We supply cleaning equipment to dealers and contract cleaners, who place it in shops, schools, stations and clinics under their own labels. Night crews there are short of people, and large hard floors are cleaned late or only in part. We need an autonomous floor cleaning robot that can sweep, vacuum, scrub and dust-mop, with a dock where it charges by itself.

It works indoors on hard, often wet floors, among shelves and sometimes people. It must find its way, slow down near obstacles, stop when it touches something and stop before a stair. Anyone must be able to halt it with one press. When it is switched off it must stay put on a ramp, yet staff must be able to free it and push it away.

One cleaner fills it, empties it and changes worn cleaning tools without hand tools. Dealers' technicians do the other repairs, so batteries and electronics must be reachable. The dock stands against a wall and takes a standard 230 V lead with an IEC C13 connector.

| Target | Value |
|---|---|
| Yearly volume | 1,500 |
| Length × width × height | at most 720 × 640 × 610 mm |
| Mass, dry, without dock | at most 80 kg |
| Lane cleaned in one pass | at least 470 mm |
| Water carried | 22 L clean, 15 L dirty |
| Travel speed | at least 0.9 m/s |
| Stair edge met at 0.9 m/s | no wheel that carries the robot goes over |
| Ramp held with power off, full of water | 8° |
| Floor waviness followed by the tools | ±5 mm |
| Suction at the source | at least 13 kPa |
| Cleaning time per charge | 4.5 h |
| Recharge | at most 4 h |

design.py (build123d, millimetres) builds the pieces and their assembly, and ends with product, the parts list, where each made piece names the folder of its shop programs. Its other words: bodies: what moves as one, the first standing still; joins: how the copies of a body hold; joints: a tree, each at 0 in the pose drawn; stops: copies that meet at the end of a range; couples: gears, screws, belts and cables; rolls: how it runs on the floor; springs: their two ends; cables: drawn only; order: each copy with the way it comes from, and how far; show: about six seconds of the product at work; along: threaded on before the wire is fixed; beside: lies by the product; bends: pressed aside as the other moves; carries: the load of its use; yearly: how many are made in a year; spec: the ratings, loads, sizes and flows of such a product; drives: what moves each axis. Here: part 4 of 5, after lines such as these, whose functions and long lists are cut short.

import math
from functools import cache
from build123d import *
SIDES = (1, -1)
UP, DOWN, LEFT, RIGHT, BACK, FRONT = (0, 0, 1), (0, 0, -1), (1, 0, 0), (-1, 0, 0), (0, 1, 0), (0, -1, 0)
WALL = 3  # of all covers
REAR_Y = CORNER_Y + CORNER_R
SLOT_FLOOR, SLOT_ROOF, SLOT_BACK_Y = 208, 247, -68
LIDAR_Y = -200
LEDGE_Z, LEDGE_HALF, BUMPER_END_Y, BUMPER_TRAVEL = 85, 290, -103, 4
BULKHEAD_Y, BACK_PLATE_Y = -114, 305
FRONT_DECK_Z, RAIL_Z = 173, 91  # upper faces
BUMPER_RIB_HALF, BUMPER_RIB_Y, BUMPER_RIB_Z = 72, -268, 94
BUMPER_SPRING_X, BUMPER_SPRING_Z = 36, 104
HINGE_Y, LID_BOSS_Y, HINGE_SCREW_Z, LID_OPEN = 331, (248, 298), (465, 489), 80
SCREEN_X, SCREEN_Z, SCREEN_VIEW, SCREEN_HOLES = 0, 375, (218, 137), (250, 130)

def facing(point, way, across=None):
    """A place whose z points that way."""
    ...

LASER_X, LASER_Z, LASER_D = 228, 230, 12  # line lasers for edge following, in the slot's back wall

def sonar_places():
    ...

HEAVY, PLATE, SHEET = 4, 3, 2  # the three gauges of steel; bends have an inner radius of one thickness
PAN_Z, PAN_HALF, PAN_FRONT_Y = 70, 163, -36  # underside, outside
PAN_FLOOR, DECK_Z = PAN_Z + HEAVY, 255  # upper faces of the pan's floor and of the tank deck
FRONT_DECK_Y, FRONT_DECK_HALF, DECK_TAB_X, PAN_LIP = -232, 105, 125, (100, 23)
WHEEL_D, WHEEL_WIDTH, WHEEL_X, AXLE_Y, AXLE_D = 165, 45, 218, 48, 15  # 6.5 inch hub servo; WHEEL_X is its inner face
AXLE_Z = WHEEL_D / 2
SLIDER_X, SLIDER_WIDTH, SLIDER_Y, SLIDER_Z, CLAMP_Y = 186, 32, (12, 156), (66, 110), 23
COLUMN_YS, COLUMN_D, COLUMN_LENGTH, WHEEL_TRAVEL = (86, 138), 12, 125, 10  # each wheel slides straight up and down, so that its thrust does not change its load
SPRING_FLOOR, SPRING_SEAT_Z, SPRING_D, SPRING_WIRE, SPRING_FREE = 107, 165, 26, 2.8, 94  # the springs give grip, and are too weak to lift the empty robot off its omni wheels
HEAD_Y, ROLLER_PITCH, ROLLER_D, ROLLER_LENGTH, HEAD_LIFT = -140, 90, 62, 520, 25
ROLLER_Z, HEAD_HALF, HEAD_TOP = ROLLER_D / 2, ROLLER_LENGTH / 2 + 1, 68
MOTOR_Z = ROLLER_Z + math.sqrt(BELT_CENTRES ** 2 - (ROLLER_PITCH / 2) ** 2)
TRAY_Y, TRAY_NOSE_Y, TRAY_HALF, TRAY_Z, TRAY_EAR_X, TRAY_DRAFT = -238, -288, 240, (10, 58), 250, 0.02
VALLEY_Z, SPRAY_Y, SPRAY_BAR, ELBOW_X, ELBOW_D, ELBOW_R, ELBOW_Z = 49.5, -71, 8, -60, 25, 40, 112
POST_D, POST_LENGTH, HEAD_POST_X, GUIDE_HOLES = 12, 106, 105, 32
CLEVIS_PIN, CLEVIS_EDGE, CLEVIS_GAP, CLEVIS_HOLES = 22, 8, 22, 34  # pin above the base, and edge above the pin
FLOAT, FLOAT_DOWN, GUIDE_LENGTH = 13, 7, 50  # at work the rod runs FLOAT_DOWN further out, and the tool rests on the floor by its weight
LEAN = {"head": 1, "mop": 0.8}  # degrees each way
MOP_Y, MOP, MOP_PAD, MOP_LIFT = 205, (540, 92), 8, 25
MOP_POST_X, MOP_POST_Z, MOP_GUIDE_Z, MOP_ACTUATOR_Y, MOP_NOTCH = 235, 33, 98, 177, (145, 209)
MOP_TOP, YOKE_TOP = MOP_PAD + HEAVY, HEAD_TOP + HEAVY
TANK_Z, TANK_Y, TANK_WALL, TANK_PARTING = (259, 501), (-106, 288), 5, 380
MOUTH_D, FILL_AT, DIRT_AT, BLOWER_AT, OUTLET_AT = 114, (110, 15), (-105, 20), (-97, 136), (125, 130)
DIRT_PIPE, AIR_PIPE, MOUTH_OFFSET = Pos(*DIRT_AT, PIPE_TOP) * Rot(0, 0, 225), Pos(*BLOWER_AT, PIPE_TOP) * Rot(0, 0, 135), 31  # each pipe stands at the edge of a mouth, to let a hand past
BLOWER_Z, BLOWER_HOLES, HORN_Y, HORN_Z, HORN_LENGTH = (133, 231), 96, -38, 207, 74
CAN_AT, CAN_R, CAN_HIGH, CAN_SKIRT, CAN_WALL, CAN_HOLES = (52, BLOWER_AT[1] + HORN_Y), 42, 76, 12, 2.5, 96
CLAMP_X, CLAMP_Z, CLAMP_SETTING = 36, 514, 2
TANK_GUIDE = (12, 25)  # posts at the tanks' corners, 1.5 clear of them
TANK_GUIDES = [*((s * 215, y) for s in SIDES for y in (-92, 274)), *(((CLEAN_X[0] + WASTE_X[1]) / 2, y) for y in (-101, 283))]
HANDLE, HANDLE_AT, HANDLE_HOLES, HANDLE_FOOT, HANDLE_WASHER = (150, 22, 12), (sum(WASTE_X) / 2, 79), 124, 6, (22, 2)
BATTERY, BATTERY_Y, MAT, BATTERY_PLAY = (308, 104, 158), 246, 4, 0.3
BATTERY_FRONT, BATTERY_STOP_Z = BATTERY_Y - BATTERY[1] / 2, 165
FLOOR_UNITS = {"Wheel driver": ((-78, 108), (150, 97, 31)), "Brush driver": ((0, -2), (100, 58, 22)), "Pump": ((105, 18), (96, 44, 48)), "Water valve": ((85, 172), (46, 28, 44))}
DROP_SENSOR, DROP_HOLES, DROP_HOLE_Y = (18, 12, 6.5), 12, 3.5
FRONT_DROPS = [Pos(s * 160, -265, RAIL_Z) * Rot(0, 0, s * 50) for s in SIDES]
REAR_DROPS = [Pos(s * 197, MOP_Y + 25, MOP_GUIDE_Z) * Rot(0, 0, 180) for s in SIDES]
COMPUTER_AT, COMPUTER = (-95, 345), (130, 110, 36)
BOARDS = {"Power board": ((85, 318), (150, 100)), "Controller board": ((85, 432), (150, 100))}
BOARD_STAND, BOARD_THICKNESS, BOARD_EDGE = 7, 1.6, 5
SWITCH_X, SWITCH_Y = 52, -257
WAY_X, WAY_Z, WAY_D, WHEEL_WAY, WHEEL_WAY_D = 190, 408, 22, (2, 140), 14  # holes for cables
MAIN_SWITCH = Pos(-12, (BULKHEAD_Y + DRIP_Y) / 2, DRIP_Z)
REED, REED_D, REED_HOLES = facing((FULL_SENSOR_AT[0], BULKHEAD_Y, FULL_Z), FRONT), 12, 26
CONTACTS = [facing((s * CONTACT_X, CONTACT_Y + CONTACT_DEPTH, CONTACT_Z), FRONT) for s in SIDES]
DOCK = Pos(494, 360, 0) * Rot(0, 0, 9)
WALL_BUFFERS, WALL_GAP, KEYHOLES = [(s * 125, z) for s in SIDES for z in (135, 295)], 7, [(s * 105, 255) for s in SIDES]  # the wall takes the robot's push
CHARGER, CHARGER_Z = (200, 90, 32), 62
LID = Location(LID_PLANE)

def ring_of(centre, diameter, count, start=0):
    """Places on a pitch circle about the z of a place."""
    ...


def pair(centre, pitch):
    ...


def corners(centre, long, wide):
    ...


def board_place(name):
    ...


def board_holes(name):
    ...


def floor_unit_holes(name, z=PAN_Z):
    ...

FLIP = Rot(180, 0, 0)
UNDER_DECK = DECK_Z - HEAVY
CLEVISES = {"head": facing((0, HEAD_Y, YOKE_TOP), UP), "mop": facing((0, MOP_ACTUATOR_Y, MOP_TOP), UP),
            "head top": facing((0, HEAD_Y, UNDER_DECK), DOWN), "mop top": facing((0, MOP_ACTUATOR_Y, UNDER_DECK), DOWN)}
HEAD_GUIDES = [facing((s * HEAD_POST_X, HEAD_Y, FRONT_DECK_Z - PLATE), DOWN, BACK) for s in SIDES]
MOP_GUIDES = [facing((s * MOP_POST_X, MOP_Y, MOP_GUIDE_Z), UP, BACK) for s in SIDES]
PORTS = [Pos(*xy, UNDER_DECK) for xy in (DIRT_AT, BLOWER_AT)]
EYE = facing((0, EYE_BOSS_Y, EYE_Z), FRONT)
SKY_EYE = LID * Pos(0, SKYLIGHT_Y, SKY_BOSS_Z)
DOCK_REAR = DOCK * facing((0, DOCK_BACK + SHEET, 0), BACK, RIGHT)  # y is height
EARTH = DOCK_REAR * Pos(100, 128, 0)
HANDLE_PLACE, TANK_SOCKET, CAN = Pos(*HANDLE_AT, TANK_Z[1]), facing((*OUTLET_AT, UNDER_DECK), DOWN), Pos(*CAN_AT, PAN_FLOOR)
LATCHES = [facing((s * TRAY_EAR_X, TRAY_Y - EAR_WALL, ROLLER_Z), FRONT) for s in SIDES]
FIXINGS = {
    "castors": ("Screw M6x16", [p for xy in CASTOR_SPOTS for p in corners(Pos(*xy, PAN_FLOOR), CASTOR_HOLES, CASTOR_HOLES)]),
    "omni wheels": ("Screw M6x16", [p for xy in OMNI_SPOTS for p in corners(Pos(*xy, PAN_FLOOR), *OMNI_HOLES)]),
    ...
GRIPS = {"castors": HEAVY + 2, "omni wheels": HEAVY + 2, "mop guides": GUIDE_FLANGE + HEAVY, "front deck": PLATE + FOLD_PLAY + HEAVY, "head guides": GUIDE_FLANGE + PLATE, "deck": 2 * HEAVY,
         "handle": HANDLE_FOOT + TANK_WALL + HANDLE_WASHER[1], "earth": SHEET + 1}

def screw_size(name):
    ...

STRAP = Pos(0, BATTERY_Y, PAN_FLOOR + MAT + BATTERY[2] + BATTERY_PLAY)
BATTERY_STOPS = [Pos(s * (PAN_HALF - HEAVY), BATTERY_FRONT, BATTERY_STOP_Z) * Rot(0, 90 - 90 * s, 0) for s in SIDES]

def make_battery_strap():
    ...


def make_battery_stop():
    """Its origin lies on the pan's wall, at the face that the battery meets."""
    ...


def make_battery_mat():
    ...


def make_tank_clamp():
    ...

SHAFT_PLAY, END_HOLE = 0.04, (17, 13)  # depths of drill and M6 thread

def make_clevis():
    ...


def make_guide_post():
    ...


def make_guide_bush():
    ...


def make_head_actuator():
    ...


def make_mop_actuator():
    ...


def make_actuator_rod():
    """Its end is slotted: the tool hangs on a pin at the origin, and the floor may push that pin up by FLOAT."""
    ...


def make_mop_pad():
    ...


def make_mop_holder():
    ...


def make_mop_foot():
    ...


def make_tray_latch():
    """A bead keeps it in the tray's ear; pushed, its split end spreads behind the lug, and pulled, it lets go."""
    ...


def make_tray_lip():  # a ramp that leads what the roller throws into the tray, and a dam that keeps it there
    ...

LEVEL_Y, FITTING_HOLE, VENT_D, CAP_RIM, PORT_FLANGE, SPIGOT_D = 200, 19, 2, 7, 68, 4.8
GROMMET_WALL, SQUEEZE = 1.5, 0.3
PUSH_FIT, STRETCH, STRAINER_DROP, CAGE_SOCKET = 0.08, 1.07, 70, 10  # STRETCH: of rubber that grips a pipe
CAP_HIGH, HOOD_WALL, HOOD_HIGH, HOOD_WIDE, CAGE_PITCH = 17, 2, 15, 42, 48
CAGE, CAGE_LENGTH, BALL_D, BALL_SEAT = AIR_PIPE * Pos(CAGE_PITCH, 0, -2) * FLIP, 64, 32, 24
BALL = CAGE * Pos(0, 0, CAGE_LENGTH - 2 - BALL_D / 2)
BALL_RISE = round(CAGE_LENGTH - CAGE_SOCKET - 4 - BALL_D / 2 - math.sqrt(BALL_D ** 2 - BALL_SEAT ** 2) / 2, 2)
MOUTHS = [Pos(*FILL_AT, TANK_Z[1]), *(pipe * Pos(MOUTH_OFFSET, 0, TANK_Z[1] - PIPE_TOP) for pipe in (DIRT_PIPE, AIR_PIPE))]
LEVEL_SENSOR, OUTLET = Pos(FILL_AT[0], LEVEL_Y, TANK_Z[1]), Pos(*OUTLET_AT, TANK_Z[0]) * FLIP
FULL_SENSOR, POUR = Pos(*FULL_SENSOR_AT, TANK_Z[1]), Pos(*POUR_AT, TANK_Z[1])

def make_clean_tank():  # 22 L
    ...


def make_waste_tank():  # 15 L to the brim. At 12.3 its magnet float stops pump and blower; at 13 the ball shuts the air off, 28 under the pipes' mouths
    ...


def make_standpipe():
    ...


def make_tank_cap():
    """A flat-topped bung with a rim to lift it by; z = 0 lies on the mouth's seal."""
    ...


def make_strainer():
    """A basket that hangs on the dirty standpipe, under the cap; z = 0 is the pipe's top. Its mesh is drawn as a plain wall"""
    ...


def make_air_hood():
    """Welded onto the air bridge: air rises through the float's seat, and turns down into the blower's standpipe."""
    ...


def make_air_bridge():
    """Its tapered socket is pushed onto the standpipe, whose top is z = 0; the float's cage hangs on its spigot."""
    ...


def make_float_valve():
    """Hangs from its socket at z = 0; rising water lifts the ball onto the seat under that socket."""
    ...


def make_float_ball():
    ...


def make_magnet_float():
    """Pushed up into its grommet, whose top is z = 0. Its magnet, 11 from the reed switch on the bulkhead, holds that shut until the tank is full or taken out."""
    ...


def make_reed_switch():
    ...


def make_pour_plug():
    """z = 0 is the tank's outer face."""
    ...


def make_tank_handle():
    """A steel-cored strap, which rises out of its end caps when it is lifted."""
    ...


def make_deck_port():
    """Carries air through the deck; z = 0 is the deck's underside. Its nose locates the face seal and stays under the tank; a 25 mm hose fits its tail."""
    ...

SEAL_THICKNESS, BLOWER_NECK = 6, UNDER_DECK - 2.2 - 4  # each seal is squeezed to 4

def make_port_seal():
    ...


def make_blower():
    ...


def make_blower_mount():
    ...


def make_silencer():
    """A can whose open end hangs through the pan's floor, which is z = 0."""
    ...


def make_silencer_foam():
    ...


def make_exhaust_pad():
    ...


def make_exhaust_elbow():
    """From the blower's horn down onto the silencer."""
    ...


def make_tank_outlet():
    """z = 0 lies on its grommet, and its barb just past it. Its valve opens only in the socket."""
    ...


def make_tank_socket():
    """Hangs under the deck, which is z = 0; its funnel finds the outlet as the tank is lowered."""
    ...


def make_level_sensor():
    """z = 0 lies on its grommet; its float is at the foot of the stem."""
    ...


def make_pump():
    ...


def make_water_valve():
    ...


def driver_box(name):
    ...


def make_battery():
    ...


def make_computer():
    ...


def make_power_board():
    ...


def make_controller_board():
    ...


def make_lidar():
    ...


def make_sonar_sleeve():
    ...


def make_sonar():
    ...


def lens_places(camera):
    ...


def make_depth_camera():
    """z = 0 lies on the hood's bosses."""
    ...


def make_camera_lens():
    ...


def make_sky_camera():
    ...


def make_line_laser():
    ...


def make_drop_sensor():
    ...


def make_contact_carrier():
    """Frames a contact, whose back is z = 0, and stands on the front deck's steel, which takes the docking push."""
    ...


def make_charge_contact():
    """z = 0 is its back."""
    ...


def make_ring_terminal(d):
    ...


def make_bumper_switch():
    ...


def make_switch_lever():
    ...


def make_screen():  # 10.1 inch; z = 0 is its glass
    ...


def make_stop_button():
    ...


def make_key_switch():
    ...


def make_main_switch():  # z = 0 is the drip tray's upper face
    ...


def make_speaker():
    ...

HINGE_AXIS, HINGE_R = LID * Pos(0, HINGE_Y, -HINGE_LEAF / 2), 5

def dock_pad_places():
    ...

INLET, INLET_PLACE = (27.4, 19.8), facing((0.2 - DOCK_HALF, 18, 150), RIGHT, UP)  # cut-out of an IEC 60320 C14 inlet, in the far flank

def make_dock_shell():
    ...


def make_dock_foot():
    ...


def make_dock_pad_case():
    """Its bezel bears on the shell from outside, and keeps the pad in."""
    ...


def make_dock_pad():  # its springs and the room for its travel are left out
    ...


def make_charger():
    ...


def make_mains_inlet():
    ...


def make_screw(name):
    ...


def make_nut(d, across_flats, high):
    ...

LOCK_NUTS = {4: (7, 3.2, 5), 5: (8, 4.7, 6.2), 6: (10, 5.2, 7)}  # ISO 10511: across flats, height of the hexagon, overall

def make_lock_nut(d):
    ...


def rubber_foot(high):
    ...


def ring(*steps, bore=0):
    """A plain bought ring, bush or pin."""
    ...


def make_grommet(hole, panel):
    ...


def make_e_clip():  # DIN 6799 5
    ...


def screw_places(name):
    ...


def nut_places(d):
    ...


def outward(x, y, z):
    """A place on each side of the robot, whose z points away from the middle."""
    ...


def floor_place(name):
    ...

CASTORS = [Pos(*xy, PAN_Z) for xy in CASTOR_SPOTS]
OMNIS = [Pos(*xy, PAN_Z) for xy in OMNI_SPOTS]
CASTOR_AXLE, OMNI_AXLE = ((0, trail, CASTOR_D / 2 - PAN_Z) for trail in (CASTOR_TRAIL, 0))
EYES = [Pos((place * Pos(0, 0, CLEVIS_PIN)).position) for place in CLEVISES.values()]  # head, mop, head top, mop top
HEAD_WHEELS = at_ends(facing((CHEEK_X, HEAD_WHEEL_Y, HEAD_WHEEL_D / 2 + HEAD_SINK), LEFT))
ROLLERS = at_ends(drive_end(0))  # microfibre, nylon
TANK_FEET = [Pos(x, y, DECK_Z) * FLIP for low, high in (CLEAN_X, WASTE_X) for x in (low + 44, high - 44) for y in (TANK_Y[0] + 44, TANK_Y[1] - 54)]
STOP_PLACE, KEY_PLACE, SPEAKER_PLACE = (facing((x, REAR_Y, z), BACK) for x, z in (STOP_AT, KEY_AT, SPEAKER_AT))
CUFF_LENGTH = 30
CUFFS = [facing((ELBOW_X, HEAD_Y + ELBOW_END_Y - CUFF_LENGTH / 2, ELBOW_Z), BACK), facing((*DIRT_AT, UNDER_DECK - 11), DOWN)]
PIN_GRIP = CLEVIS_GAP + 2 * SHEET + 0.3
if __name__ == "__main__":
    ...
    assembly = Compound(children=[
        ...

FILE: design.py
        Pos(0, TRAY_Y, TRAY_Z[0]) * make_tray_lip(),  # Tray lip-1
        *[p * make_tray_latch() for p in LATCHES],  # Tray latch

        *[p * make_clevis() for p in CLEVISES.values()],  # Clevis
        *[p * facing((0, -CLEVIS_GAP / 2 - SHEET - 2, 0), BACK) * ring((10, 2), (6, PIN_GRIP), (5, 0.75), (6, 2)) for p in EYES],  # Clevis pin
        *[p * facing((0, PIN_GRIP - CLEVIS_GAP / 2 - SHEET, 0), BACK) * make_e_clip() for p in EYES],  # E-clip
        EYES[2] * make_head_actuator(),  # Head actuator-1
        EYES[0] * make_actuator_rod(),  # Head actuator rod-1
        EYES[3] * make_mop_actuator(),  # Mop actuator-1
        EYES[1] * make_actuator_rod(),  # Mop actuator rod-1
        *[Pos(s * x, y, z) * make_guide_post() for x, y, z in ((HEAD_POST_X, HEAD_Y, YOKE_TOP), (MOP_POST_X, MOP_Y, MOP_POST_Z)) for s in SIDES],  # Guide post
        *[p * make_guide_bush() for p in HEAD_GUIDES + MOP_GUIDES],  # Guide bush
        Pos(0, MOP_Y, 0) * make_mop_pad(),  # Mop pad-1
        Pos(0, MOP_Y, MOP_PAD) * make_mop_holder(),  # Mop holder-1
        *[Pos(s * MOP_POST_X, MOP_Y, MOP_TOP) * make_mop_foot() for s in SIDES],  # Mop foot

        Location() * make_clean_tank(),  # Clean tank-1
        Location() * make_waste_tank(),  # Waste tank-1
        *[p * rubber_foot(TANK_Z[0] - DECK_Z) for p in TANK_FEET],  # Tank foot
        *[Pos(*xy, DECK_Z) * ring(TANK_GUIDE, bore=4.3) for xy in TANK_GUIDES],  # Tank guide
        *[p * Pos(0, 0, -TANK_WALL) * make_grommet(MOUTH_D, TANK_WALL) for p in MOUTHS],  # Mouth seal
        *[p * Pos(0, 0, GROMMET_WALL) * make_tank_cap() for p in MOUTHS],  # Tank cap
        *[p * Pos(0, 0, -TANK_WALL) * make_grommet(FITTING_HOLE, TANK_WALL) for p in (LEVEL_SENSOR, OUTLET, FULL_SENSOR)],  # Tank grommet
        LEVEL_SENSOR * Pos(0, 0, GROMMET_WALL) * make_level_sensor(),  # Level sensor-1
        OUTLET * Pos(0, 0, GROMMET_WALL) * make_tank_outlet(),  # Tank outlet-1
        TANK_SOCKET * make_tank_socket(),  # Tank socket-1
        FULL_SENSOR * Pos(0, 0, GROMMET_WALL) * make_magnet_float(),  # Magnet float-1
        REED * make_reed_switch(),  # Reed switch-1
        POUR * make_pour_plug(),  # Pour plug-1
        *[p * FLIP * ring(HANDLE_WASHER, bore=6.4) for p in pair(HANDLE_PLACE * Pos(0, 0, -TANK_WALL), HANDLE_HOLES)],  # Sealing washer
        HANDLE_PLACE * make_tank_handle(),  # Tank handle-1
        *[Pos(CLAMP_X, y, TANK_Z[1]) * Rot(0, 0, turn) * make_tank_clamp() for y, turn in ((BULKHEAD_Y + PLATE, 0), (BACK_PLATE_Y, 180))],  # Tank clamp
        *[Pos(*xy, TANK_Z[0]) * make_standpipe() for xy in (DIRT_AT, BLOWER_AT)],  # Standpipe
        DIRT_PIPE * make_strainer(),  # Strainer-1
        AIR_PIPE * make_air_bridge(),  # Air bridge-1
        AIR_PIPE * Pos(0, 0, HOOD_WALL) * make_air_hood(),  # Air hood-1
        CAGE * make_float_valve(),  # Float valve-1
        BALL * make_float_ball(),  # Float ball-1
        CAGE * Pos(0, 0, CAGE_LENGTH - 50) * ring((54, 50), bore=41),  # Air filter-1
        *[p * make_deck_port() for p in PORTS],  # Deck port
        *[Pos(*xy, z) * make_port_seal() for xy, z in ((DIRT_AT, DECK_Z), (BLOWER_AT, DECK_Z), (BLOWER_AT, BLOWER_NECK))],  # Port seal
        *[p * ring((34, CUFF_LENGTH), bore=ELBOW_D / STRETCH) for p in CUFFS],  # Hose cuff
        Pos(*BLOWER_AT) * make_blower(),  # Blower-1
        *[p * make_blower_mount() for p in ring_of(Pos(*BLOWER_AT, BLOWER_Z[1]), BLOWER_HOLES, 3, 60)],  # Blower mount
        Pos(*CAN_AT) * make_exhaust_elbow(),  # Exhaust elbow-1
        CAN * make_silencer(),  # Silencer-1
        CAN * Pos(0, 0, 1 - CAN_SKIRT) * make_exhaust_pad(),  # Exhaust pad-1
        CAN * Pos(0, 0, CAN_HIGH - CAN_WALL - 60) * make_silencer_foam(),  # Silencer foam-1
        floor_place("Pump") * make_pump(),  # Pump-1
        floor_place("Water valve") * make_water_valve(),  # Water valve-1

        Pos(0, BATTERY_Y, PAN_FLOOR) * make_battery_mat(),  # Battery mat-1
        Pos(0, BATTERY_Y, PAN_FLOOR + MAT) * make_battery(),  # Battery-1
        STRAP * make_battery_strap(),  # Battery strap-1
        *[p * make_battery_stop() for p in BATTERY_STOPS],  # Battery stop
        *[facing((s * 110, BACK_PLATE_Y, BATTERY_STOP_Z), BACK) * rubber_foot(BACK_PLATE_Y - BATTERY_FRONT - BATTERY[1]) for s in SIDES],  # Battery buffer
        floor_place("Wheel driver") * driver_box("Wheel driver"),  # Wheel driver-1
        floor_place("Brush driver") * driver_box("Brush driver"),  # Brush driver-1
        facing((COMPUTER_AT[0], BULKHEAD_Y, COMPUTER_AT[1]), FRONT) * make_computer(),  # Computer-1
        board_place("Power board") * make_power_board(),  # Power board-1
        board_place("Controller board") * make_controller_board(),  # Controller board-1
        *[p * Pos(0, 0, -BOARD_STAND - PLATE) * ring((4.2, BOARD_STAND + PLATE), bore=3) for name in BOARDS for p in board_holes(name)],  # Standoff
        *[facing((s * WAY_X, BULKHEAD_Y, WAY_Z), BACK) * make_grommet(WAY_D, PLATE) for s in SIDES],  # Harness grommet
        *[p * make_grommet(WHEEL_WAY_D, HEAVY) for p in outward(PAN_HALF - HEAVY, *WHEEL_WAY)],  # Wheel grommet
        Pos(0, LIDAR_Y, FRONT_DECK_Z) * make_lidar(),  # Lidar-1
        *[p * make_sonar_sleeve() for p in sonar_places()],  # Sonar sleeve
        *[p * make_sonar() for p in sonar_places()],  # Sonar
        EYE * make_depth_camera(),  # Depth camera-1
        *[p * Pos(0, 0, -1.5) * make_camera_lens() for p in lens_places(EYE)],  # Camera lens
        SKY_EYE * make_sky_camera(),  # Sky camera-1
        *[facing((s * LASER_X, SLOT_BACK_Y, LASER_Z), FRONT) * make_line_laser() for s in SIDES],  # Line laser
        *[p * make_drop_sensor() for p in FRONT_DROPS + REAR_DROPS],  # Drop sensor
        *[p * make_contact_carrier() for p in CONTACTS],  # Contact carrier
        *[p * make_charge_contact() for p in CONTACTS],  # Charge contact
        *[p * FLIP * make_ring_terminal(3) for p in CONTACTS],  # Ring terminal
        *[Pos(s * SWITCH_X, SWITCH_Y, RAIL_Z) * make_bumper_switch() for s in SIDES],  # Bumper switch
        *[Pos(s * SWITCH_X, SWITCH_Y, RAIL_Z) * make_switch_lever() for s in SIDES],  # Switch lever
        facing((SCREEN_X, REAR_Y - WALL, SCREEN_Z), BACK) * make_screen(),  # Touch screen-1
        STOP_PLACE * make_stop_button(),  # Stop button-1
        MAIN_SWITCH * make_main_switch(),  # Main switch-1
        *[p * make_nut(16, 19, 2.5) for p in (STOP_PLACE * Pos(0, 0, -WALL) * FLIP, MAIN_SWITCH)],  # Panel nut M16
        KEY_PLACE * make_key_switch(),  # Key switch-1
        KEY_PLACE * Pos(0, 0, -WALL) * FLIP * make_nut(19, 22, 3),  # Panel nut M19-1
        SPEAKER_PLACE * Pos(0, 0, -WALL) * make_speaker(),  # Speaker-1

        DOCK * make_dock_foot(),  # Dock foot-1
        DOCK * make_dock_shell(),  # Dock shell-1
        *[DOCK * p * make_dock_pad_case() for p in dock_pad_places()],  # Dock contact case
        *[DOCK * p * make_dock_pad() for p in dock_pad_places()],  # Dock contact
        *[DOCK_REAR * Pos(*xy, 0) * FLIP * rubber_foot(WALL_GAP) for xy in WALL_BUFFERS],  # Wall buffer
        DOCK_REAR * Pos(0, CHARGER_Z, -SHEET) * make_charger(),  # Charger-1
        DOCK * INLET_PLACE * make_mains_inlet(),  # Mains inlet-1
        EARTH * Pos(0, 0, -SHEET - 1) * make_ring_terminal(4),  # Earth terminal-1

        *[p * make_screw("Screw M3x5") for p in screw_places("Screw M3x5")],  # Screw M3x5
        *[p * make_screw("Screw M3x6") for p in screw_places("Screw M3x6")],  # Screw M3x6
        *[p * make_screw("Screw M3x8") for p in screw_places("Screw M3x8")],  # Screw M3x8
        *[p * make_screw("Screw M3x10") for p in screw_places("Screw M3x10")],  # Screw M3x10
        *[p * make_screw("Screw M3x20") for p in screw_places("Screw M3x20")],  # Screw M3x20
        *[p * make_screw("Screw M4x6") for p in screw_places("Screw M4x6")],  # Screw M4x6
        *[p * make_screw("Screw M4x8") for p in screw_places("Screw M4x8")],  # Screw M4x8
        *[p * make_screw("Screw M4x10") for p in screw_places("Screw M4x10")],  # Screw M4x10
        *[p * make_screw("Screw M4x12") for p in screw_places("Screw M4x12")],  # Screw M4x12
        *[p * make_screw("Screw M4x16") for p in screw_places("Screw M4x16")],  # Screw M4x16
        *[p * make_screw("Screw M4x20") for p in screw_places("Screw M4x20")],  # Screw M4x20
        *[p * make_screw("Screw M4x25") for p in screw_places("Screw M4x25")],  # Screw M4x25
        *[p * make_screw("Screw M4x30") for p in screw_places("Screw M4x30")],  # Screw M4x30
        *[p * make_screw("Screw M5x8") for p in screw_places("Screw M5x8")],  # Screw M5x8
        *[p * make_screw("Screw M5x16") for p in screw_places("Screw M5x16")],  # Screw M5x16
        *[p * make_screw("Screw M6x12") for p in screw_places("Screw M6x12")],  # Screw M6x12
        *[p * make_screw("Screw M6x16") for p in screw_places("Screw M6x16")],  # Screw M6x16
        *[p * make_screw("Screw M6x25") for p in screw_places("Screw M6x25")],  # Screw M6x25
        *[p * make_screw("Cap screw M6x40") for p in screw_places("Cap screw M6x40")],  # Cap screw M6x40
        *[p * make_screw("Tapping screw 2.9x9.5") for p in screw_places("Tapping screw 2.9x9.5")],  # Tapping screw 2.9x9.5
        *[p * make_screw("Tapping screw 2.9x13") for p in screw_places("Tapping screw 2.9x13")],  # Tapping screw 2.9x13
        *[p * make_screw("Tapping screw 4.2x13") for p in screw_places("Tapping screw 4.2x13")],  # Tapping screw 4.2x13
        *[p * make_screw("Tapping screw 4.8x13") for p in screw_places("Tapping screw 4.8x13")],  # Tapping screw 4.8x13
        *[p * make_lock_nut(4) for p in nut_places(4)],  # Lock nut M4
        *[p * make_lock_nut(5) for p in nut_places(5)],  # Lock nut M5
        *[p * make_lock_nut(6) for p in nut_places(6)],  # Lock nut M6
    ])

# ---------------------------------------------------------------- the product
def spot(place):
    return [round(v, 3) for v in place.position]


def way(place):
    return [round(v, 5) for v in place.z_axis.direction]


def each(*names, n=2):
    """Copies 1 to n of each name."""
    return [f"{name}-{k + 1}" for name in names for k in range(n)]


def nth(k, *names):
    return [f"{name}-{k}" for name in names]


def screws(*groups):
    """The copies of these groups of screws."""
    found, counts = [], {}
    for group, (name, places) in FIXINGS.items():
        before = counts.get(name, 0)
        counts[name] = before + len(places)
        found += [f"{name}-{before + k + 1}" for k in range(len(places)) if group in groups]
    return found


def nuts(group):
    """The lock nut on each screw of a group."""
    name, places = FIXINGS[group]
    d = round(screw_size(name)[0])
    before = sum(len(FIXINGS[other][1]) for other in list(GRIPS)[:list(GRIPS).index(group)] if screw_size(FIXINGS[other][0])[0] == d)
    return [f"Lock nut M{d}-{before + k + 1}" for k in range(len(places))]


def end_screws(k, group):
    """Of a group that both sides have, those of side k."""
    both = screws(group)
    return both[(k - 1) * len(both) // 2:k * len(both) // 2]


def put(copies, source=UP, travel=40, **more):
    return {"put": [copies] if isinstance(copies, str) else list(copies), "from": list(source), "travel": travel, **more}


def moved_in(copies, *path):
    return {"put": [copies] if isinstance(copies, str) else list(copies), "path": [list(move) for move in path]}


def driven(*groups, side=0, room=2):
    """The steps that drive these screws, each along its own axis, and run their nuts on."""
    steps = []
    for group in groups:
        name, places = FIXINGS[group]
        ways = {}
        for k, (copy, place) in enumerate(zip(screws(group), places)):
            if not side or copy in end_screws(side, group):
                ways.setdefault(tuple(way(place)), []).append(k)
        for source, chosen in ways.items():
            steps.append(put([screws(group)[k] for k in chosen], source, screw_size(name)[1] + room))
            if group in GRIPS:
                steps.append(put([nuts(group)[k] for k in chosen], [-v for v in source], 11))
    return steps


def group(name, first, *steps):
    return {"group": name, "steps": [{"put": [first] if isinstance(first, str) else first}, *steps]}


def threads(places, d, depth, male=False, pitch=None):
    """Threads along -z of each place."""
    return [{"male": male, "d": d, "pitch": pitch or {3: 0.5, 4: 0.7, 5: 0.8, 6: 1}[d], "from": spot(p), "to": spot(p * Pos(0, 0, -depth))} for p in places]


def made(material, finish, *names, **more):
    return {name: {"folder": name.lower().replace(" ", "_"), "material": material, "finish": finish, **more} for name in names}


def unit(name, grams, finish="black plastic", material="ABS", **more):
    return {"bought": name, "grams": grams, "finish": finish, "material": material, **more}


def floor_threads(name):
    return threads([Pos(*(-v for v in FLOOR_UNITS[name][0])) * p for p in floor_unit_holes(name, 0)], 4, 7)


WHITE, BLACK, FRAME_PAINT, CYAN = "#f2f2f2 plastic", "#222224 plastic", "#2a2a2c paint", "#35e0e8 plastic"
STEEL, STAINLESS, ALUMINIUM = "mild steel S235", "stainless steel 304", "aluminium 6061-T6"
A2 = {"material": STAINLESS, "finish": "blackened steel"}  # black-oxided stainless fasteners
HUB_MOTOR = "hub servo motor 6.5 inch, 24 V 200 W, 7 N m, with encoder, 9 N m power-off brake, sealed bearings, side cable outlet and PU tyre"
GEAR_MOTOR = "brushless planetary gear motor 42 mm, 24 V 100 W, with Hall sensors, 1050 rpm, 0.7 N m"
ACTUATOR = "linear actuator 28 mm, 24 V 12 W, 300 N, 10 mm/s, 32 stroke, self-locking, with end switches and a slotted rod end, "
CASTOR = "plate castor 50 mm, 70 high, 23 trail, non-marking, 40 kg"
OMNI = "omni wheel 50 mm, two rows, in a fixed plate fork, 70 high, non-marking, 40 kg"
FLOAT_VALVE = "ball float shut-off cage with a rubber socket and seat, for 32 mm pipe"
DOCK_CONTACT = "sprung charging contact block 84 x 22 with front bezel, 8 travel, 30 V 20 A"
TORQUE_HINGE = "torque hinge 50 mm, eight holes, 5 N m, stops at 80 degrees"
MICROSWITCH = "sealed microswitch with long leaf lever, 30 V 1 A"

PIECES = {
    **made("PC-ABS", WHITE, "Left cover", "Right cover", "Bumper", "Lid"),
    **made("PC-ABS", BLACK, "Fascia", "Front panel", "Hood", "Rear cover"),
    **made("PC", CYAN, "Brow light", "Tail light"),
    **made("acrylic", "#15181c plastic", "Skylight"),
    **made("ABS", BLACK, "Belt cover", "Debris tray", "Silencer"),
    **made("ABS V0", WHITE, "Dock shell"),
    **made("PA6-GF30", BLACK, "End cap", "Roller driver", "Drive plug", "Idle plug"),
    **made("PBT-GF30 V0", BLACK, "Contact carrier"),
    **made("PP", "#8a8f94 plastic", "Tank cap", "Deck port", "Air bridge", "Air hood"),
    **made("rubber EPDM", "black rubber", "Sonar sleeve", "Tray lip", "Battery mat"),
    **made("foam", "#3a3a3a plastic", "Port seal"),
    **made("felt", "#1f7fc0 plastic", "Mop pad"),
    **made("HDPE", "#dfe6ea plastic", "Clean tank"),
    **made("HDPE", "#6d7278 plastic", "Waste tank", "Standpipe"),
    **made(STEEL, FRAME_PAINT, "Base pan", "Front deck", "Tank deck", "Bulkhead", "Back plate", "Left wheel bracket", "Right wheel bracket", "Mop bracket", "Grip bracket",
           "Battery strap", "Battery stop", "Tank clamp", "Drip tray"),
    **made(STEEL, "#66686b paint", "Dock foot"),
    **made(STAINLESS, "stainless steel", "Clevis", "Mop foot", "Scraper", "Spray bar", "Suction elbow", "Guide post", "Cap stud", "Stub shaft"),
    **made(STAINLESS, FRAME_PAINT, "Side plate", "Yoke", "Mop holder"),
    **made("aluminium 6063-T6", FRAME_PAINT, "Head housing"),
    **made(ALUMINIUM, "aluminium", "Wheel slider", "Bearing carrier", "Roller core"),
    **made("acetal (POM)", BLACK, "Guide bush", "Head wheel"),
    **made("brass C360", "brass", "Charge contact", "Spray plug"),
    **made("spring steel", "zinc steel", "Wheel spring"),
    **made(STAINLESS, "stainless steel", "Bumper spring"),
    **made("FR4", "green plastic", "Power board", "Controller board"),

    "Hub stator": unit(HUB_MOTOR, 2000, "steel", STEEL),
    "Hub rotor": unit(HUB_MOTOR, 1400, FRAME_PAINT, STEEL),
    "Tyre": unit(HUB_MOTOR, 350, "black rubber", "TPU"),
    "Castor plate": unit(CASTOR, 86, "zinc steel", STEEL),
    "Castor fork": unit(CASTOR, 93, "zinc steel", STEEL),
    "Castor wheel": unit(CASTOR, 33, "grey plastic", "PP"),
    "Omni fork": unit(OMNI, 85, "zinc steel", STEEL),
    "Omni wheel": unit(OMNI, 45, "grey plastic", "PA6"),
    "Roller motor": unit(GEAR_MOTOR, 640, FRAME_PAINT, STEEL, threads=threads(ring_of(Location(), 28, 4, 45), 3, 8)),
    "Motor shaft": unit(GEAR_MOTOR, 11, "steel", "steel C45"),
    "Head actuator": unit(ACTUATOR + "135 between pins", 300, FRAME_PAINT, ALUMINIUM),
    "Head actuator rod": unit(ACTUATOR + "135 between pins", 50, "aluminium", ALUMINIUM),
    "Mop actuator": unit(ACTUATOR + "195 between pins", 360, FRAME_PAINT, ALUMINIUM),
    "Mop actuator rod": unit(ACTUATOR + "195 between pins", 50, "aluminium", ALUMINIUM),
    "Hinge base": unit(TORQUE_HINGE, 70, FRAME_PAINT, "zinc"),
    "Hinge leaf": unit(TORQUE_HINGE, 85, FRAME_PAINT, "zinc"),
    "Motor pulley": unit("timing pulley HTD 3M, 20 teeth, 9 wide, 8 mm D-bore", 9, "aluminium", ALUMINIUM),
    "Roller pulley": unit("timing pulley HTD 3M, 30 teeth, 9 wide, one flange, 8 mm D-bore", 20, "aluminium", ALUMINIUM),
    "Belt": unit("timing belt HTD 198-3M-9", 5, "black rubber", "rubber", flexible=True),
    "Drive bearing outer": {"bought": "BEARING 688"},  # all bearings are the sealed stainless kind
    "Drive bearing inner": {"bought": "BEARING 688"},
    "Idle bearing outer": {"bought": "BEARING 608"},
    "Idle bearing inner": {"bought": "BEARING 608"},
    "Microfibre sleeve": unit("microfibre pile sleeve 46 x 62 x 520", 110, "#4b5560 paint", "felt"),
    "Bristle sleeve": unit("nylon bristle sleeve 46 x 62 x 520, six spiral rows", 170, BLACK, "PA6"),
    "Ball bush": unit("linear ball bearing LM12LUU, 12 x 21 x 57, stainless, sealed", 80, "stainless steel", "stainless steel 420"),
    "Column": unit("linear shaft 12 h6 x 125, stainless, hardened and ground, one end tapped M6", 108, "stainless steel", "stainless steel 420", threads=threads([FLIP], 6, END_HOLE[1])),
    "Slide bush": unit("shoulder washer 4.3 x 7 x 16, acetal", 1, BLACK, "acetal (POM)"),
    "Bump stop": unit("rubber buffer 19 x 48, M6 female", 20, "black rubber", "rubber NR", threads=threads([Location()], 6, 12)),
    "Blower mount": unit("rubber mount 15 x 20, M4 male and female", 8, "black rubber", "rubber NR",
                         threads=threads([Location()], 4, 7, True) + threads([Pos(0, 0, UNDER_DECK - BLOWER_Z[1])], 4, 7)),
    "Harness grommet": unit("open grommet for a 22 mm hole in 3 mm sheet", 1, "black rubber", "rubber EPDM"),
    "Wheel grommet": unit("open grommet for a 14 mm hole in 4 mm sheet", 0.6, "black rubber", "rubber EPDM"),
    "E-clip": {"bought": "DIN6799 5"},
    "Clevis pin": unit("clevis pin 6 x 29 with groove for an E-clip", 8, "stainless steel", STAINLESS),
    "Sealing washer": unit("bonded sealing washer 6.4 x 22 x 2, stainless", 5, "stainless steel", STAINLESS),
    "Idle pin": unit("half-length grooved pin ISO 8745 8 x 30", 12, "stainless steel", STAINLESS),  # its three ridges are drawn as a step
    "Cap dowel": {"bought": "ISO2338 5x10"},
    "Set screw": {"bought": "ISO4026 M6x10"},
    **{f"Lock nut M{d}": {"bought": f"ISO10511 M{d}", **A2} for d in LOCK_NUTS},
    "Standoff": {"bought": "STANDOFF M3x10"},
    "Tank foot": {"bought": "FOOT 20x4"},
    "Battery buffer": {"bought": "FOOT 20x7"},
    "Wall buffer": {"bought": "FOOT 20x7"},
    "Tank guide": unit("aluminium spacer 12 x 4.3 x 25", 7, "aluminium", ALUMINIUM),
    "Tank handle": unit("strap handle 150 mm with steel core and end caps for M6, 30 kg", 50, BLACK, "PA6"),
    "Pour plug": unit("rubber bung for a 40 mm hole, with pull tab", 18, "black rubber", "rubber EPDM"),
    "Tray latch": unit("captive push-pull panel latch 4.8 mm, nylon", 1, BLACK, "PA6"),
    "Exhaust elbow": unit("silicone elbow hose 32 mm, 90 degrees, legs 95 and 56", 85, "black rubber", "silicone"),
    "Mouth seal": unit("edge seal ring for a 114 mm hole in a 5 mm wall", 8, "black rubber", "rubber EPDM"),
    "Tank grommet": unit("sealing grommet for a 19 mm hole in a 5 mm wall", 1, "black rubber", "rubber EPDM"),
    "Hose cuff": unit("screw-on cuff for 25 mm suction hose", 15, "black rubber", "rubber EPDM"),
    "Air filter": unit("washable pleated wet and dry filter sleeve 54 x 42 x 50", 9, WHITE, "felt"),
    "Earth terminal": unit("serrated ring terminal M4 for 1.5 mm2", 0.6, "tin", "brass C260"),
    "Panel nut M16": unit("thin panel nut M16x1, hexagon 19, 2.5 thick, brass", 2, "brass", "brass C360", threads=threads([FLIP], 16, 2.5, pitch=1)),
    "Panel nut M19": unit("thin panel nut M19x1, hexagon 22, 3 thick, brass", 3, "brass", "brass C360", threads=threads([FLIP], 19, 3, pitch=1)),
    "Shoulder screw": unit("shoulder screw 4 x 8, M3", 2, "stainless steel", STAINLESS, threads=threads([Location()], 3, PLATE, True)),
    "Lock pin": unit("split push-in lock pin 4 x 17, nylon", 1, "#f08018 plastic", "PA6"),
    "Hose nipple": unit("hose nipple M5x0.5 for 4 mm tube", 2, "stainless steel", STAINLESS, threads=threads([Location()], 5, 4.5, True, 0.5)),
    "Tank outlet": unit("push-in tank outlet 16 mm with strainer and self-closing valve, 12 mm nose with O-ring", 12, WHITE, "PP"),
    "Tank socket": unit("flanged coupling socket for a 12 mm valved nose, for 4 mm tube", 10, WHITE, "PP"),
    "Level sensor": unit("float level switch for empty, 230 long, push-in 16 mm, 24 V 0.1 A", 22, WHITE, "PP"),
    "Magnet float": unit("magnet float 36 mm on a stem, 68 long, push-in 16 mm", 16, WHITE, "PP"),
    "Reed switch": unit("flanged reed switch 12 mm, 15 mm range, 24 V 0.1 A", 8),
    "Strainer": unit("mesh strainer basket 102 x 73 with a side sleeve for 32 mm pipe", 45, "stainless steel", STAINLESS),
    "Float valve": unit(FLOAT_VALVE, 28, WHITE, "rubber EPDM"),
    "Float ball": unit(FLOAT_VALVE, 6, WHITE, "PP"),
    "Blower": unit("brushless tangential bypass blower 24 V 250 W, 15 kPa, with its driver and its own cooling fan", 1250, "zinc steel", STEEL,
                   threads=threads(ring_of(Pos(0, 0, BLOWER_Z[1]), BLOWER_HOLES, 3, 60), 4, 10)),
    "Exhaust pad": unit("open-cell foam disc 82 x 20", 3, "#3a3a3a plastic", "foam"),
    "Silencer foam": unit("acoustic foam sleeve 80 x 44 x 60", 7, "#3a3a3a plastic", "foam"),
    "Pump": unit("diaphragm pump 24 V 8 W, 0.5 L/min", 280, threads=floor_threads("Pump")),
    "Water valve": unit("solenoid valve 24 V 3 W, normally closed, for 4 mm tube", 90, threads=floor_threads("Water valve")),
    "Battery": unit("LiFePO4 battery pack 25.6 V 50 Ah with protection board, thermistor, 60 A fuse and a separate charge port", 12000, "#20409a plastic"),
    "Wheel driver": unit("dual hub servo driver 24 V, 2 x 15 A (30 A peak), CAN, with brake outputs and a 24 V brake release input", 450, FRAME_PAINT, ALUMINIUM, threads=floor_threads("Wheel driver")),
    "Brush driver": unit("dual brushless motor driver 24 V, 2 x 8 A, CAN", 170, FRAME_PAINT, ALUMINIUM, threads=floor_threads("Brush driver")),
    "Computer": unit("fanless navigation computer 12 V 25 W with Wi-Fi, 4G, four USB sockets, a CAN port and a speaker output", 620, FRAME_PAINT, ALUMINIUM, threads=threads(corners(FLIP, 100, 75), 4, 9)),
    "Lidar": unit("scanning lidar 25 m, 5 V 3 W", 170, threads=threads(ring_of(FLIP, 40, 3, 90), 3, 8)),
    "Sonar": unit("sealed ultrasonic ranger 22 mm, 5 V 0.1 W", 14, WHITE),
    "Depth camera": unit("stereo depth camera, USB 5 V 2.5 W", 90),
    "Camera lens": unit("camera window 10 mm, coated glass", 1, "#3b4350 plastic", "glass"),
    "Sky camera": unit("wide-angle camera module, USB 5 V 1 W", 15),
    "Line laser": unit("line laser ranger 12 mm, 5 V 0.5 W", 9),
    "Drop sensor": unit("time-of-flight drop sensor with a 45 degree window, 5 V 0.2 W", 3, threads=threads(pair(Pos(0, DROP_HOLE_Y, 0) * FLIP, DROP_HOLES), 3, 6)),
    "Bumper switch": unit(MICROSWITCH, 3),
    "Switch lever": unit(MICROSWITCH, 0.2, "stainless steel", "stainless spring steel 301", flexible=True),
    "Ring terminal": unit("ring terminal M3 for 2.5 mm2", 0.6, "tin", "copper"),
    "Touch screen": unit("touch screen 10.1 inch, 12 V 6 W", 560, "#10141a plastic", "glass"),
    "Stop button": unit("emergency stop button 16 mm, latching, 2 NC, 24 V 3 A", 25, "#d01818 plastic", threads=threads([Location()], 16, 12, True, 1)),
    "Key switch": unit("key switch 19 mm, three positions, 24 V 5 A", 35, "chrome", "zinc", threads=threads([Location()], 19, 12, True, 1)),
    "Main switch": unit("toggle circuit breaker with a sealed 16 mm bush, 32 V 50 A", 70, threads=threads([FLIP], 16, 8, True, 1)),
    "Speaker": unit("speaker 40 mm, 4 ohm 3 W", 25),
    "Brow lamps": unit("side-bending LED strip 24 V 4 W, self-adhesive", 10, WHITE, "silicone"),
    "Tail lamps": unit("side-bending LED strip 24 V 1.5 W, self-adhesive", 4, WHITE, "silicone"),
    "Dock contact case": unit(DOCK_CONTACT, 40, "#d4d4d6 plastic"),
    "Dock contact": unit(DOCK_CONTACT, 50, "#1c1f26 plastic"),
    "Charger": unit("enclosed LiFePO4 charger 230 V 450 W, 29.2 V 15 A, fused, output off until mated", 950, "aluminium", ALUMINIUM, threads=threads(corners(Location(), 150, 50), 4, 9)),
    "Mains inlet": unit("IEC 60320 C14 inlet, snap-in, 250 V 10 A", 12),
    **{name: {"bought": "ISO7380 " + name.split()[-1], **A2} for name, _ in FIXINGS.values() if name.startswith("Screw")},
    **{name: {"bought": "TAPPING " + name.split()[-1]} for name, _ in FIXINGS.values() if name.startswith("Tapping")},
    "Cap screw M6x40": {"bought": "ISO4762 M6x40", **A2},
}

ENDS = ((1, "left", LEFT, RIGHT), (2, "right", RIGHT, LEFT))  # number, name, outward, inward
ROLLER_NAMES = {1: "microfibre roller", 2: "nylon roller"}
SLEEVES = {1: "Microfibre sleeve-1", 2: "Bristle sleeve-1"}


def twins(k, name):
    """The two copies that side k has."""
    return [f"{name}-{2 * k - 1}", f"{name}-{2 * k}"]

BODIES = {
    "frame": ["Base pan-1"],
    "bumper": ["Bumper-1", *each("Slide bush", n=4), *screws("bumper")],
    "lid": [*nth(1, "Lid", "Brow light", "Brow lamps", "Skylight", "Sky camera"), *each("Hinge leaf"), *screws("lid leaves", "sky camera")],
    "waste tank": [*nth(1, "Waste tank", "Strainer", "Air bridge", "Air hood", "Float valve", "Air filter", "Tank handle", "Magnet float", "Pour plug"), *nth(2, "Tank cap", "Mouth seal"),
                   *nth(3, "Tank cap", "Mouth seal", "Tank grommet"), *each("Standpipe", "Sealing washer"), *screws("handle"), *nuts("handle")],
    "float ball": ["Float ball-1"],
    "head": [*nth(1, "Head housing", "Scraper", "Yoke", "Suction elbow", "Spray bar", "Hose nipple", "Debris tray", "Tray lip", "Clevis", "Clevis pin", "E-clip", "Hose cuff"),
             *each("Spray plug", "Side plate", "Cap stud", "Cap dowel", "End cap", "Idle pin", "Lock pin", "Belt cover", "Roller motor", "Belt", "Bearing carrier",
                   "Idle bearing inner", "Shoulder screw", "Guide post", "Tray latch"), *each("Drive bearing outer", n=4),
             *screws("side plates", "carriers", "motors", "belt covers", "scraper", "spray bar", "yoke", "head posts", "head clevis")],
    "mop": [*nth(1, "Mop holder", "Mop pad"), *nth(2, "Clevis", "Clevis pin", "E-clip"), *each("Mop foot"), *twins(2, "Guide post"),
            *screws("mop posts", "mop feet", "mop clevis")],
}
JOINS = [
    ["Brow light-1", "Lid-1", "glue"], ["Brow lamps-1", "Brow light-1", "glue"], ["Skylight-1", "Lid-1", "glue"], ["Speaker-1", "Rear cover-1", "glue"],
    ["Suction elbow-1", "Head housing-1", "glue"], ["Tray lip-1", "Debris tray-1", "glue"],
    ["Level sensor-1", "Tank grommet-1", "press"], ["Tank outlet-1", "Tank grommet-2", "press"], ["Strainer-1", "Standpipe-1", "rests"], ["Air filter-1", "Float valve-1", "press"],
    ["Air bridge-1", "Standpipe-2", "press"], ["Air hood-1", "Air bridge-1", "weld"], ["Float valve-1", "Air bridge-1", "press"], ["Magnet float-1", "Tank grommet-3", "press"],
    ["Pour plug-1", "Waste tank-1", "press"], ["Silencer foam-1", "Silencer-1", "press"], ["Exhaust pad-1", "Silencer-1", "press"], ["Port seal-3", "Blower-1", "glue"],
    ["Exhaust elbow-1", "Blower-1", "press"], ["Exhaust elbow-1", "Silencer-1", "press"],
    *([buffer, "Dock foot-1", "glue"] for buffer in each("Wall buffer", n=4)),
    *([f"Tank cap-{k}", f"Mouth seal-{k}", "press"] for k in (1, 2, 3)),
    ["Mains inlet-1", "Dock shell-1", "press"],  # it snaps in on two moulded wings
    ["Mop pad-1", "Mop holder-1", "glue"],  # the pad peels off a bonded strip of hook tape
    *([foot, "Tank deck-1", "glue"] for foot in each("Tank foot", n=8)),
    *([standoff, "Bulkhead-1", "press"] for standoff in each("Standoff", n=8)),
    *(join for k in (1, 2, 3) for join in ([f"Sonar sleeve-{k}", "Front panel-1", "press"], [f"Sonar-{k}", f"Sonar sleeve-{k}", "press"], [f"Camera lens-{k}", "Depth camera-1", "glue"])),
]
JOINTS = [
    {"name": "bumper", "type": "slide", "on": "frame", "moves": "bumper", "at": [0, BUMPER_RIB_Y, RAIL_Z], "axis": BACK, "range": [0, BUMPER_TRAVEL]},
    {"name": "lid", "type": "hinge", "on": "frame", "moves": "lid", "at": spot(HINGE_AXIS), "axis": RIGHT, "range": [0, LID_OPEN], "holds_by": ["Hinge base-1", "Hinge leaf-1"]},
    {"name": "waste tank", "type": "slide", "on": "frame", "moves": "waste tank", "at": [*DIRT_AT, TANK_Z[0]], "axis": UP, "range": [0, 270], "after": {"lid": LID_OPEN}, "comes_out": True, "holds_by": "hand"},
    {"name": "float ball", "type": "slide", "on": "waste tank", "moves": "float ball", "at": spot(BALL), "axis": UP, "range": [0, BALL_RISE], "holds_by": "load"},
]
COUPLES, SPRINGS, DRIVES = [], [], []
STOPS = [{"joint": "float ball", "at": end, "between": ["Float ball-1", "Float valve-1"]} for end in (0, BALL_RISE)]
for k, (tool, lift, newtons) in enumerate((("head", HEAD_LIFT, 200), ("mop", MOP_LIFT, 80)), 1):
    case, rod = nth(1, f"{tool.title()} actuator", f"{tool.title()} actuator rod")
    BODIES[f"{tool} rod"] = [rod]
    JOINTS += [{"name": f"{tool} lift", "type": "slide", "on": "frame", "moves": f"{tool} rod", "at": spot(EYES[k - 1]), "axis": UP, "range": [-FLOAT_DOWN, lift]},
               {"name": f"{tool} float", "type": "turn-slide", "on": f"{tool} rod", "moves": tool, "at": spot(EYES[k - 1]), "axis": UP, "about": BACK,
                "range": {"slide": [0, FLOAT], "turn": [-LEAN[tool], LEAN[tool]]}, "after": {f"{tool} lift": lift - FLOAT - 1}, "holds_by": "load"}]
    STOPS += [{"joint": f"{tool} float.slide", "at": end, "between": [f"Clevis pin-{k}", rod]} for end in (0, FLOAT)]
    DRIVES += [{"joint": f"{tool} lift", "by": [case, rod], "rated": newtons, "peak": newtons, "speed": 10, "brake": True}]
for (k, side, out, _), s in zip(ENDS, SIDES):
    roller = ROLLER_NAMES[k]
    BODIES |= {
        f"{side} slider": [*nth(k, "Wheel slider", "Set screw", "Hub stator"), *twins(k, "Ball bush"), *end_screws(k, "axle clamps")],
        f"{side} omni wheel": nth(k, "Omni wheel"),
        f"{side} wheel": nth(k, "Hub rotor", "Tyre"),
        f"{side} head wheel": nth(k, "Head wheel"),
        f"{roller} motor": nth(k, "Motor shaft", "Motor pulley"),
        roller: [*nth(k, "Roller core", "Drive plug", "Idle plug", "Idle bearing outer", "Roller driver", "Stub shaft", "Roller pulley"), *twins(k, "Drive bearing inner"), SLEEVES[k]],
    }
    JOINS += [[f"{a}-{k}", f"{b}-{k}", how] for a, b, how in (
        ("Tray latch", "Side plate", "snap"), ("Hub stator", "Wheel slider", "clamp"), ("Cap stud", "Side plate", "press"), ("Cap dowel", "Side plate", "press"),
        ("Idle pin", "End cap", "press"), ("Lock pin", "Cap stud", "snap"), ("Motor pulley", "Motor shaft", "glue"), ("Roller pulley", "Stub shaft", "glue"),
        ("Roller driver", "Stub shaft", "glue"), ("Drive plug", "Roller core", "glue"), ("Idle plug", "Roller core", "glue"), ("Idle bearing outer", "Idle plug", "glue"),
        ("Tail lamps", "Tail light", "glue"))]
    JOINS += [[f"{a}-{k}", b, how] for a, b, how in (
        ("Tray latch", "Debris tray-1", "snap"), ("Roller core", SLEEVES[k], "glue"), ("Spray plug", "Spray bar-1", "glue"), ("Tail light", "Rear cover-1", "glue"), ("Line laser", "Fascia-1", "glue"),
        ("Standpipe", "Waste tank-1", "weld"),
        ("Port seal", "Tank deck-1", "glue"), ("Battery buffer", "Back plate-1", "glue"), ("Hose cuff", ("Suction elbow-1", "Deck port-1")[k - 1], "press"), ("Dock contact case", "Dock shell-1", "glue"))]
    JOINS += [[a, f"{b}-{k}", how] for name, b, how in (("Ball bush", "Wheel slider", "glue"), ("Drive bearing outer", "Bearing carrier", "press"), ("Drive bearing inner", "Stub shaft", "press"))
              for a in twins(k, name)]
    JOINTS += [
        {"name": f"{side} slider", "type": "slide", "on": "frame", "moves": f"{side} slider", "at": [s * SLIDER_X, AXLE_Y, AXLE_Z], "axis": UP, "range": [-WHEEL_TRAVEL, WHEEL_TRAVEL]},
        {"name": f"{side} omni wheel", "type": "hinge", "on": "frame", "moves": f"{side} omni wheel", "at": spot(OMNIS[k - 1] * Pos(OMNI_AXLE)), "axis": LEFT},
        {"name": f"{side} wheel", "type": "hinge", "on": f"{side} slider", "moves": f"{side} wheel", "at": [s * WHEEL_X, AXLE_Y, AXLE_Z], "axis": LEFT},
        {"name": f"{side} head wheel", "type": "hinge", "on": "head", "moves": f"{side} head wheel", "at": spot(HEAD_WHEELS[k - 1]), "axis": LEFT},
        {"name": roller, "type": "hinge", "on": "head", "moves": roller, "at": spot(ROLLERS[k - 1]), "axis": LEFT},
        {"name": f"{roller} motor", "type": "hinge", "on": "head", "moves": f"{roller} motor", "at": [s * HEAD_HALF, HEAD_Y, MOTOR_Z], "axis": LEFT},
    ]
    COUPLES += [{"follows": f"{roller} motor", "drive": roller, "between": nth(k, "Motor pulley", "Roller pulley"), "belt": f"Belt-{k}"}]
    DRIVES += [{"joint": f"{side} wheel", "by": nth(k, "Hub stator", "Hub rotor"), "rated": 7, "peak": 18, "speed": 690, "brake": True},
               {"joint": roller, "by": nth(k, "Roller motor", "Motor shaft"), "rated": 1, "peak": 2, "speed": 4200}]
    SPRINGS += [{"copy": f"Wheel spring-{k}", "from": ["frame", [s * SLIDER_X, AXLE_Y, SPRING_SEAT_Z]], "to": [f"{side} slider", [s * SLIDER_X, AXLE_Y, SPRING_FLOOR]]},
                {"copy": f"Bumper spring-{k}", "from": ["frame", [s * BUMPER_SPRING_X, FRONT_DECK_Y - PLATE, BUMPER_SPRING_Z]], "to": ["bumper", [s * BUMPER_SPRING_X, BUMPER_RIB_Y, BUMPER_SPRING_Z]]}]
    STOPS += [{"joint": f"{side} slider", "at": -WHEEL_TRAVEL, "between": [f"Ball bush-{2 * k}", f"{side.title()} wheel bracket-1"]},
              {"joint": f"{side} slider", "at": WHEEL_TRAVEL, "between": nth(k, "Wheel slider", "Bump stop")}]
STOPS += [{"joint": "bumper", "at": end, "between": ["Slide bush-1", "Front deck-1"]} for end in (0, BUMPER_TRAVEL)]
CASTOR_NAMES = ["left castor", "right castor"]
for k, (name, place) in enumerate(zip(CASTOR_NAMES, CASTORS), 1):
    BODIES |= {name: nth(k, "Castor fork"), f"{name} wheel": nth(k, "Castor wheel")}
    JOINTS += [{"name": name, "type": "hinge", "on": "frame", "moves": name, "at": spot(place), "axis": UP},
               {"name": f"{name} wheel", "type": "hinge", "on": name, "moves": f"{name} wheel", "at": spot(place * Pos(CASTOR_AXLE)), "axis": LEFT}]


def suspension(k, side, out, inward):
    """A wheel with its slider, spring and bracket is built on the bench, and screwed on from inside the pan."""
    return [
        group(f"{side} slider", f"Wheel slider-{k}", put(twins(k, "Ball bush"), UP, 55), put(nth(k, "Hub stator", "Hub rotor", "Tyre"), out, 50), put(f"Set screw-{k}", DOWN, 12),
              *driven("axle clamps", side=k), put(f"Wheel spring-{k}", UP, 10), put(f"Bump stop-{k}", UP, 55)),
        group(f"{side} suspension", f"{side.title()} wheel bracket-1", put(f"@{side} slider", out, 60), put(twins(k, "Column"), UP, COLUMN_LENGTH), *driven("columns", "bump stops", side=k)),
        put(f"Wheel grommet-{k}", out, 10), put(f"@{side} suspension", out, 20), *driven("wheel brackets", side=k),
        put(f"Mop bracket-{k}", out), *driven("mop brackets", side=k),
    ]


def head_end(k, side, out, inward):
    """The drive of roller k stands on side plate k."""
    outer, inner = (nth(n, "Drive bearing outer", "Drive bearing inner") for n in (2 * k - 1, 2 * k))
    return [
        group(f"{side} spindle", f"Stub shaft-{k}", put(outer, out, 30), put(inner, inward, 30), put(f"Bearing carrier-{k}", inward, 45)),
        group(f"{side} pulleys", f"Belt-{k}", {"put": nth(k, "Motor pulley", "Roller pulley"), "from": list(out), "travel": 15}),
        group(f"{side} cheek", f"Side plate-{k}", put(nth(k, "Cap stud", "Cap dowel"), out, 12), put(f"@{side} spindle", inward, 25), *driven("carriers", side=k), put(f"Roller driver-{k}", inward, 20),
              put(nth(k, "Roller motor", "Motor shaft"), inward, 25), *driven("motors", side=k), put(f"@{side} pulleys", out, 20),
              put(f"Head wheel-{k}", out, 10), put(f"Shoulder screw-{k}", out, 15)),
        put(f"@{side} cheek", out, 130), *driven("side plates", side=k), put(f"Belt cover-{k}", out, 25), *driven("belt covers", side=k),
    ]


def roller_steps(k, side, out, inward):
    """Roller k goes in from the far side, whose end cap then carries it."""
    far = 3 - k
    return [
        group(ROLLER_NAMES[k], f"Roller core-{k}", put(SLEEVES[k], out, ROLLER_LENGTH + 5), put(f"Drive plug-{k}", out, 45), put(f"Idle plug-{k}", inward, 25),
              put(nth(k, "Idle bearing outer", "Idle bearing inner"), inward, 15)),
        put("@" + ROLLER_NAMES[k], inward, ROLLER_LENGTH + 30),
        group(f"{side} roller cap", f"End cap-{far}", put(f"Idle pin-{far}", out, 32)), put(f"@{side} roller cap", inward, 25), put(f"Lock pin-{far}", UP, 24),
    ]


def pinned(k):
    return [put(f"Clevis pin-{k}", FRONT, 48), put(f"E-clip-{k}", RIGHT, 12)]


def through_mouth(copy, place):
    """A hand brings it in through the waste tank's mouth, and up under the place."""
    return moved_in(copy, (0, 0, -30), spot(Pos(MOUTHS[1].position - place.position))[:2] + [0], (0, 0, 110))


LID_UP, LID_DOWN = way(LID), way(LID * FLIP)
DOCK_BEHIND, DOCK_AHEAD = way(DOCK_REAR), way(DOCK_REAR * FLIP)
ORDER = [
    {"put": ["Base pan-1"]},
    *(put(nth(k, "Castor plate", "Castor fork", "Castor wheel"), DOWN, 20) for k in (1, 2)), *(put(nth(k, "Omni fork", "Omni wheel"), DOWN, 20) for k in (1, 2)), *driven("castors", "omni wheels"),
    *(step for end in ENDS for step in suspension(*end)),
    put([*twins(2, "Guide bush"), *twins(2, "Drop sensor")], UP, 20), *driven("mop guides", "rear drops"),
    put(nth(1, "Wheel driver", "Brush driver", "Pump", "Water valve"), UP, 190), *driven("floor units"),
    group("silencer", "Silencer-1", put("Silencer foam-1", DOWN, 90), put("Exhaust pad-1", DOWN, 25)), put("@silencer", UP, 200), *driven("silencer"),
    put("Battery mat-1", UP, 190), put("Battery strap-1", BACK, 90), put(each("Battery stop"), UP, 110), *driven("strap", "battery stops"),

    group("nose", "Front deck-1", put(each("Guide bush"), DOWN, 20), *driven("head guides"), put("Lidar-1"), *driven("lidar"),
          *(put(nth(k, "Bumper switch", "Switch lever"), UP, 20) for k in (1, 2)), put(each("Drop sensor"), UP, 10), *driven("switches", "spring studs", "front drops")),
    put("@nose", UP, 60), *driven("front deck"),
    *(group(f"{side} contact", f"Contact carrier-{k}", put(f"Charge contact-{k}", FRONT, 15), *driven("contacts", side=k), put(f"Ring terminal-{k}", BACK, 12), *driven("lugs", side=k))
      for k, side, *_ in ENDS),
    group("fascia", "Fascia-1", put(each("Line laser"), FRONT, 30), put("@left contact", BACK, 20), put("@right contact", BACK, 20)),
    put("@fascia", UP, 120), *driven("fascia", "contact carriers"),

    group("blower", "Blower-1", put([*each("Blower mount", n=3), "Port seal-3"], UP, 10), put("Exhaust elbow-1", LEFT, 25)),
    group("deck", "Tank deck-1", put(each("Deck port"), DOWN, 30), *driven("ports"), put("Hose cuff-2", DOWN, 20), put(each("Tank guide", n=6), UP, 10), *driven("tank guides"),
          put([*each("Port seal"), *each("Tank foot", n=8)], UP, 25), put("@blower", DOWN, 30), *driven("blower"),
          *(put(f"Grip bracket-{k}", out, 10) for k, _, out, _ in ENDS), put("Tank socket-1", DOWN, 10), *driven("grip brackets", "tank socket"), put(twins(2, "Clevis"), DOWN, 10), *driven("top clevises"),
          put(nth(1, "Head actuator", "Head actuator rod"), DOWN, 20), *pinned(3), put(nth(1, "Mop actuator", "Mop actuator rod"), DOWN, 20), *pinned(4)),
    put("@deck", UP, 250), *driven("deck"),
    group("bulkhead", "Bulkhead-1", put([*each("Standoff", n=8), *each("Harness grommet")], BACK, 12), put("Reed switch-1", FRONT, 10), *driven("reed switch")), put("@bulkhead", UP, 20), *driven("bulkhead"),
    put(nth(1, "Computer", "Power board", "Controller board"), FRONT, 20), *driven("computer", "boards"),
    group("drip tray", "Drip tray-1", put("Main switch-1", DOWN, 30), put("Panel nut M16-2", UP, 30)), put("@drip tray", FRONT, 20), *driven("drip tray"),
    put("Battery-1", BACK, 130), group("back plate", "Back plate-1", put(each("Battery buffer"), FRONT, 10)), put("@back plate", BACK, 20), *driven("back plate"),

    group("camera", "Depth camera-1", put(each("Camera lens", n=3), FRONT, 5)),
    group("hood", "Hood-1", put("@camera", BACK, 40), *driven("depth camera")), put("@hood", FRONT, 480), *driven("hood"),
    group("face", "Front panel-1", *(put(f"{name}-{k + 1}", way(place), 22) for name in ("Sonar sleeve", "Sonar") for k, place in enumerate(sonar_places()))),
    put("@face", FRONT, 200), *driven("front panel"),
    *(group(f"{side} tail light", f"Tail light-{k}", put(f"Tail lamps-{k}", LID_UP, 15)) for k, side, *_ in ENDS),
    group("tail", "Rear cover-1", put(nth(1, "Touch screen", "Speaker"), FRONT, 30), *driven("screen"), put(nth(1, "Stop button", "Key switch"), BACK, 32),
          put(nth(1, "Panel nut M16", "Panel nut M19"), FRONT, 28), put("@left tail light", LID_UP, 20), put("@right tail light", LID_UP, 20)),
    put("@tail", BACK, 120), *driven("rear cover"),

    group("spray bar", "Spray bar-1", put("Spray plug-1", LEFT, 16), put("Spray plug-2", RIGHT, 16)),
    group("yoke", "Yoke-1", put([*each("Guide post"), "Clevis-1"], UP, 10), *driven("head posts", "head clevis")),
    group("tray", "Debris tray-1", put("Tray lip-1", BACK, 15)),
    group("head", "Head housing-1", put("Scraper-1", LEFT, ROLLER_LENGTH + 5), *driven("scraper"), put("@spray bar", DOWN, 70), *driven("spray bar"), put("Hose nipple-1", UP, 10),
          put("@yoke", UP, 10), *driven("yoke"), put("Suction elbow-1", UP, 30), put("Hose cuff-1", BACK, 20), *(step for end in ENDS for step in head_end(*end)),
          *(step for end in ENDS for step in roller_steps(*end))),
    put("@head", DOWN, 120), *pinned(1),
    put(each("Bumper spring"), FRONT, 25), put("Bumper-1", FRONT, 220), put(each("Slide bush", n=4), DOWN, 10), *driven("bumper"),
    put("@tray", FRONT, 80), put(each("Tray latch"), FRONT, 22),
    *(group(f"{side} mop post", f"Mop foot-{k}", put(f"Guide post-{k + 2}", UP, 10), *driven("mop posts", side=k)) for k, side, *_ in ENDS),
    group("mop", "Mop holder-1", put("@left mop post", UP, 10), put("@right mop post", UP, 10), put("Clevis-2", UP, 10), *driven("mop feet", "mop clevis"), put("Mop pad-1", DOWN, 10)),
    put("@mop", DOWN, 120), *pinned(2),
    put("Left cover-1", LEFT, 100), *driven("left cover", room=60), put("Right cover-1", RIGHT, 100), *driven("right cover", room=60),

    group("clean tank", "Clean tank-1", put("Tank grommet-2", DOWN, 12), put("Tank outlet-1", DOWN, 15), put(nth(1, "Tank grommet", "Mouth seal"), UP, 12), put(nth(1, "Level sensor", "Tank cap"), UP, 240)),
    put("@clean tank", UP, 290), put(each("Tank clamp"), UP, 30), *driven("tank clamps"),
    group("air bridge", "Air bridge-1", put("Air hood-1", UP, 10), put(nth(1, "Float valve", "Float ball"), DOWN, 15), put("Air filter-1", DOWN, 55)),
    group("waste tank", "Waste tank-1", put("Tank handle-1", UP, 10), put(screws("handle"), UP, 30), put("Tank grommet-3", UP, 18), through_mouth("Magnet float-1", FULL_SENSOR),
          *(through_mouth(copy, place) for copies in (each("Sealing washer"), nuts("handle")) for copy, place in zip(copies, FIXINGS["handle"][1])), put(each("Standpipe"), DOWN, 245),
          put(["Mouth seal-2", "Mouth seal-3", "Pour plug-1"], UP, 18), put("Strainer-1", UP, 80), put("@air bridge", UP, 80), put(["Tank cap-2", "Tank cap-3"], UP, 25)),
    put("@waste tank", UP, 270),
    group("brow", "Brow light-1", put("Brow lamps-1", LID_UP, 15)),
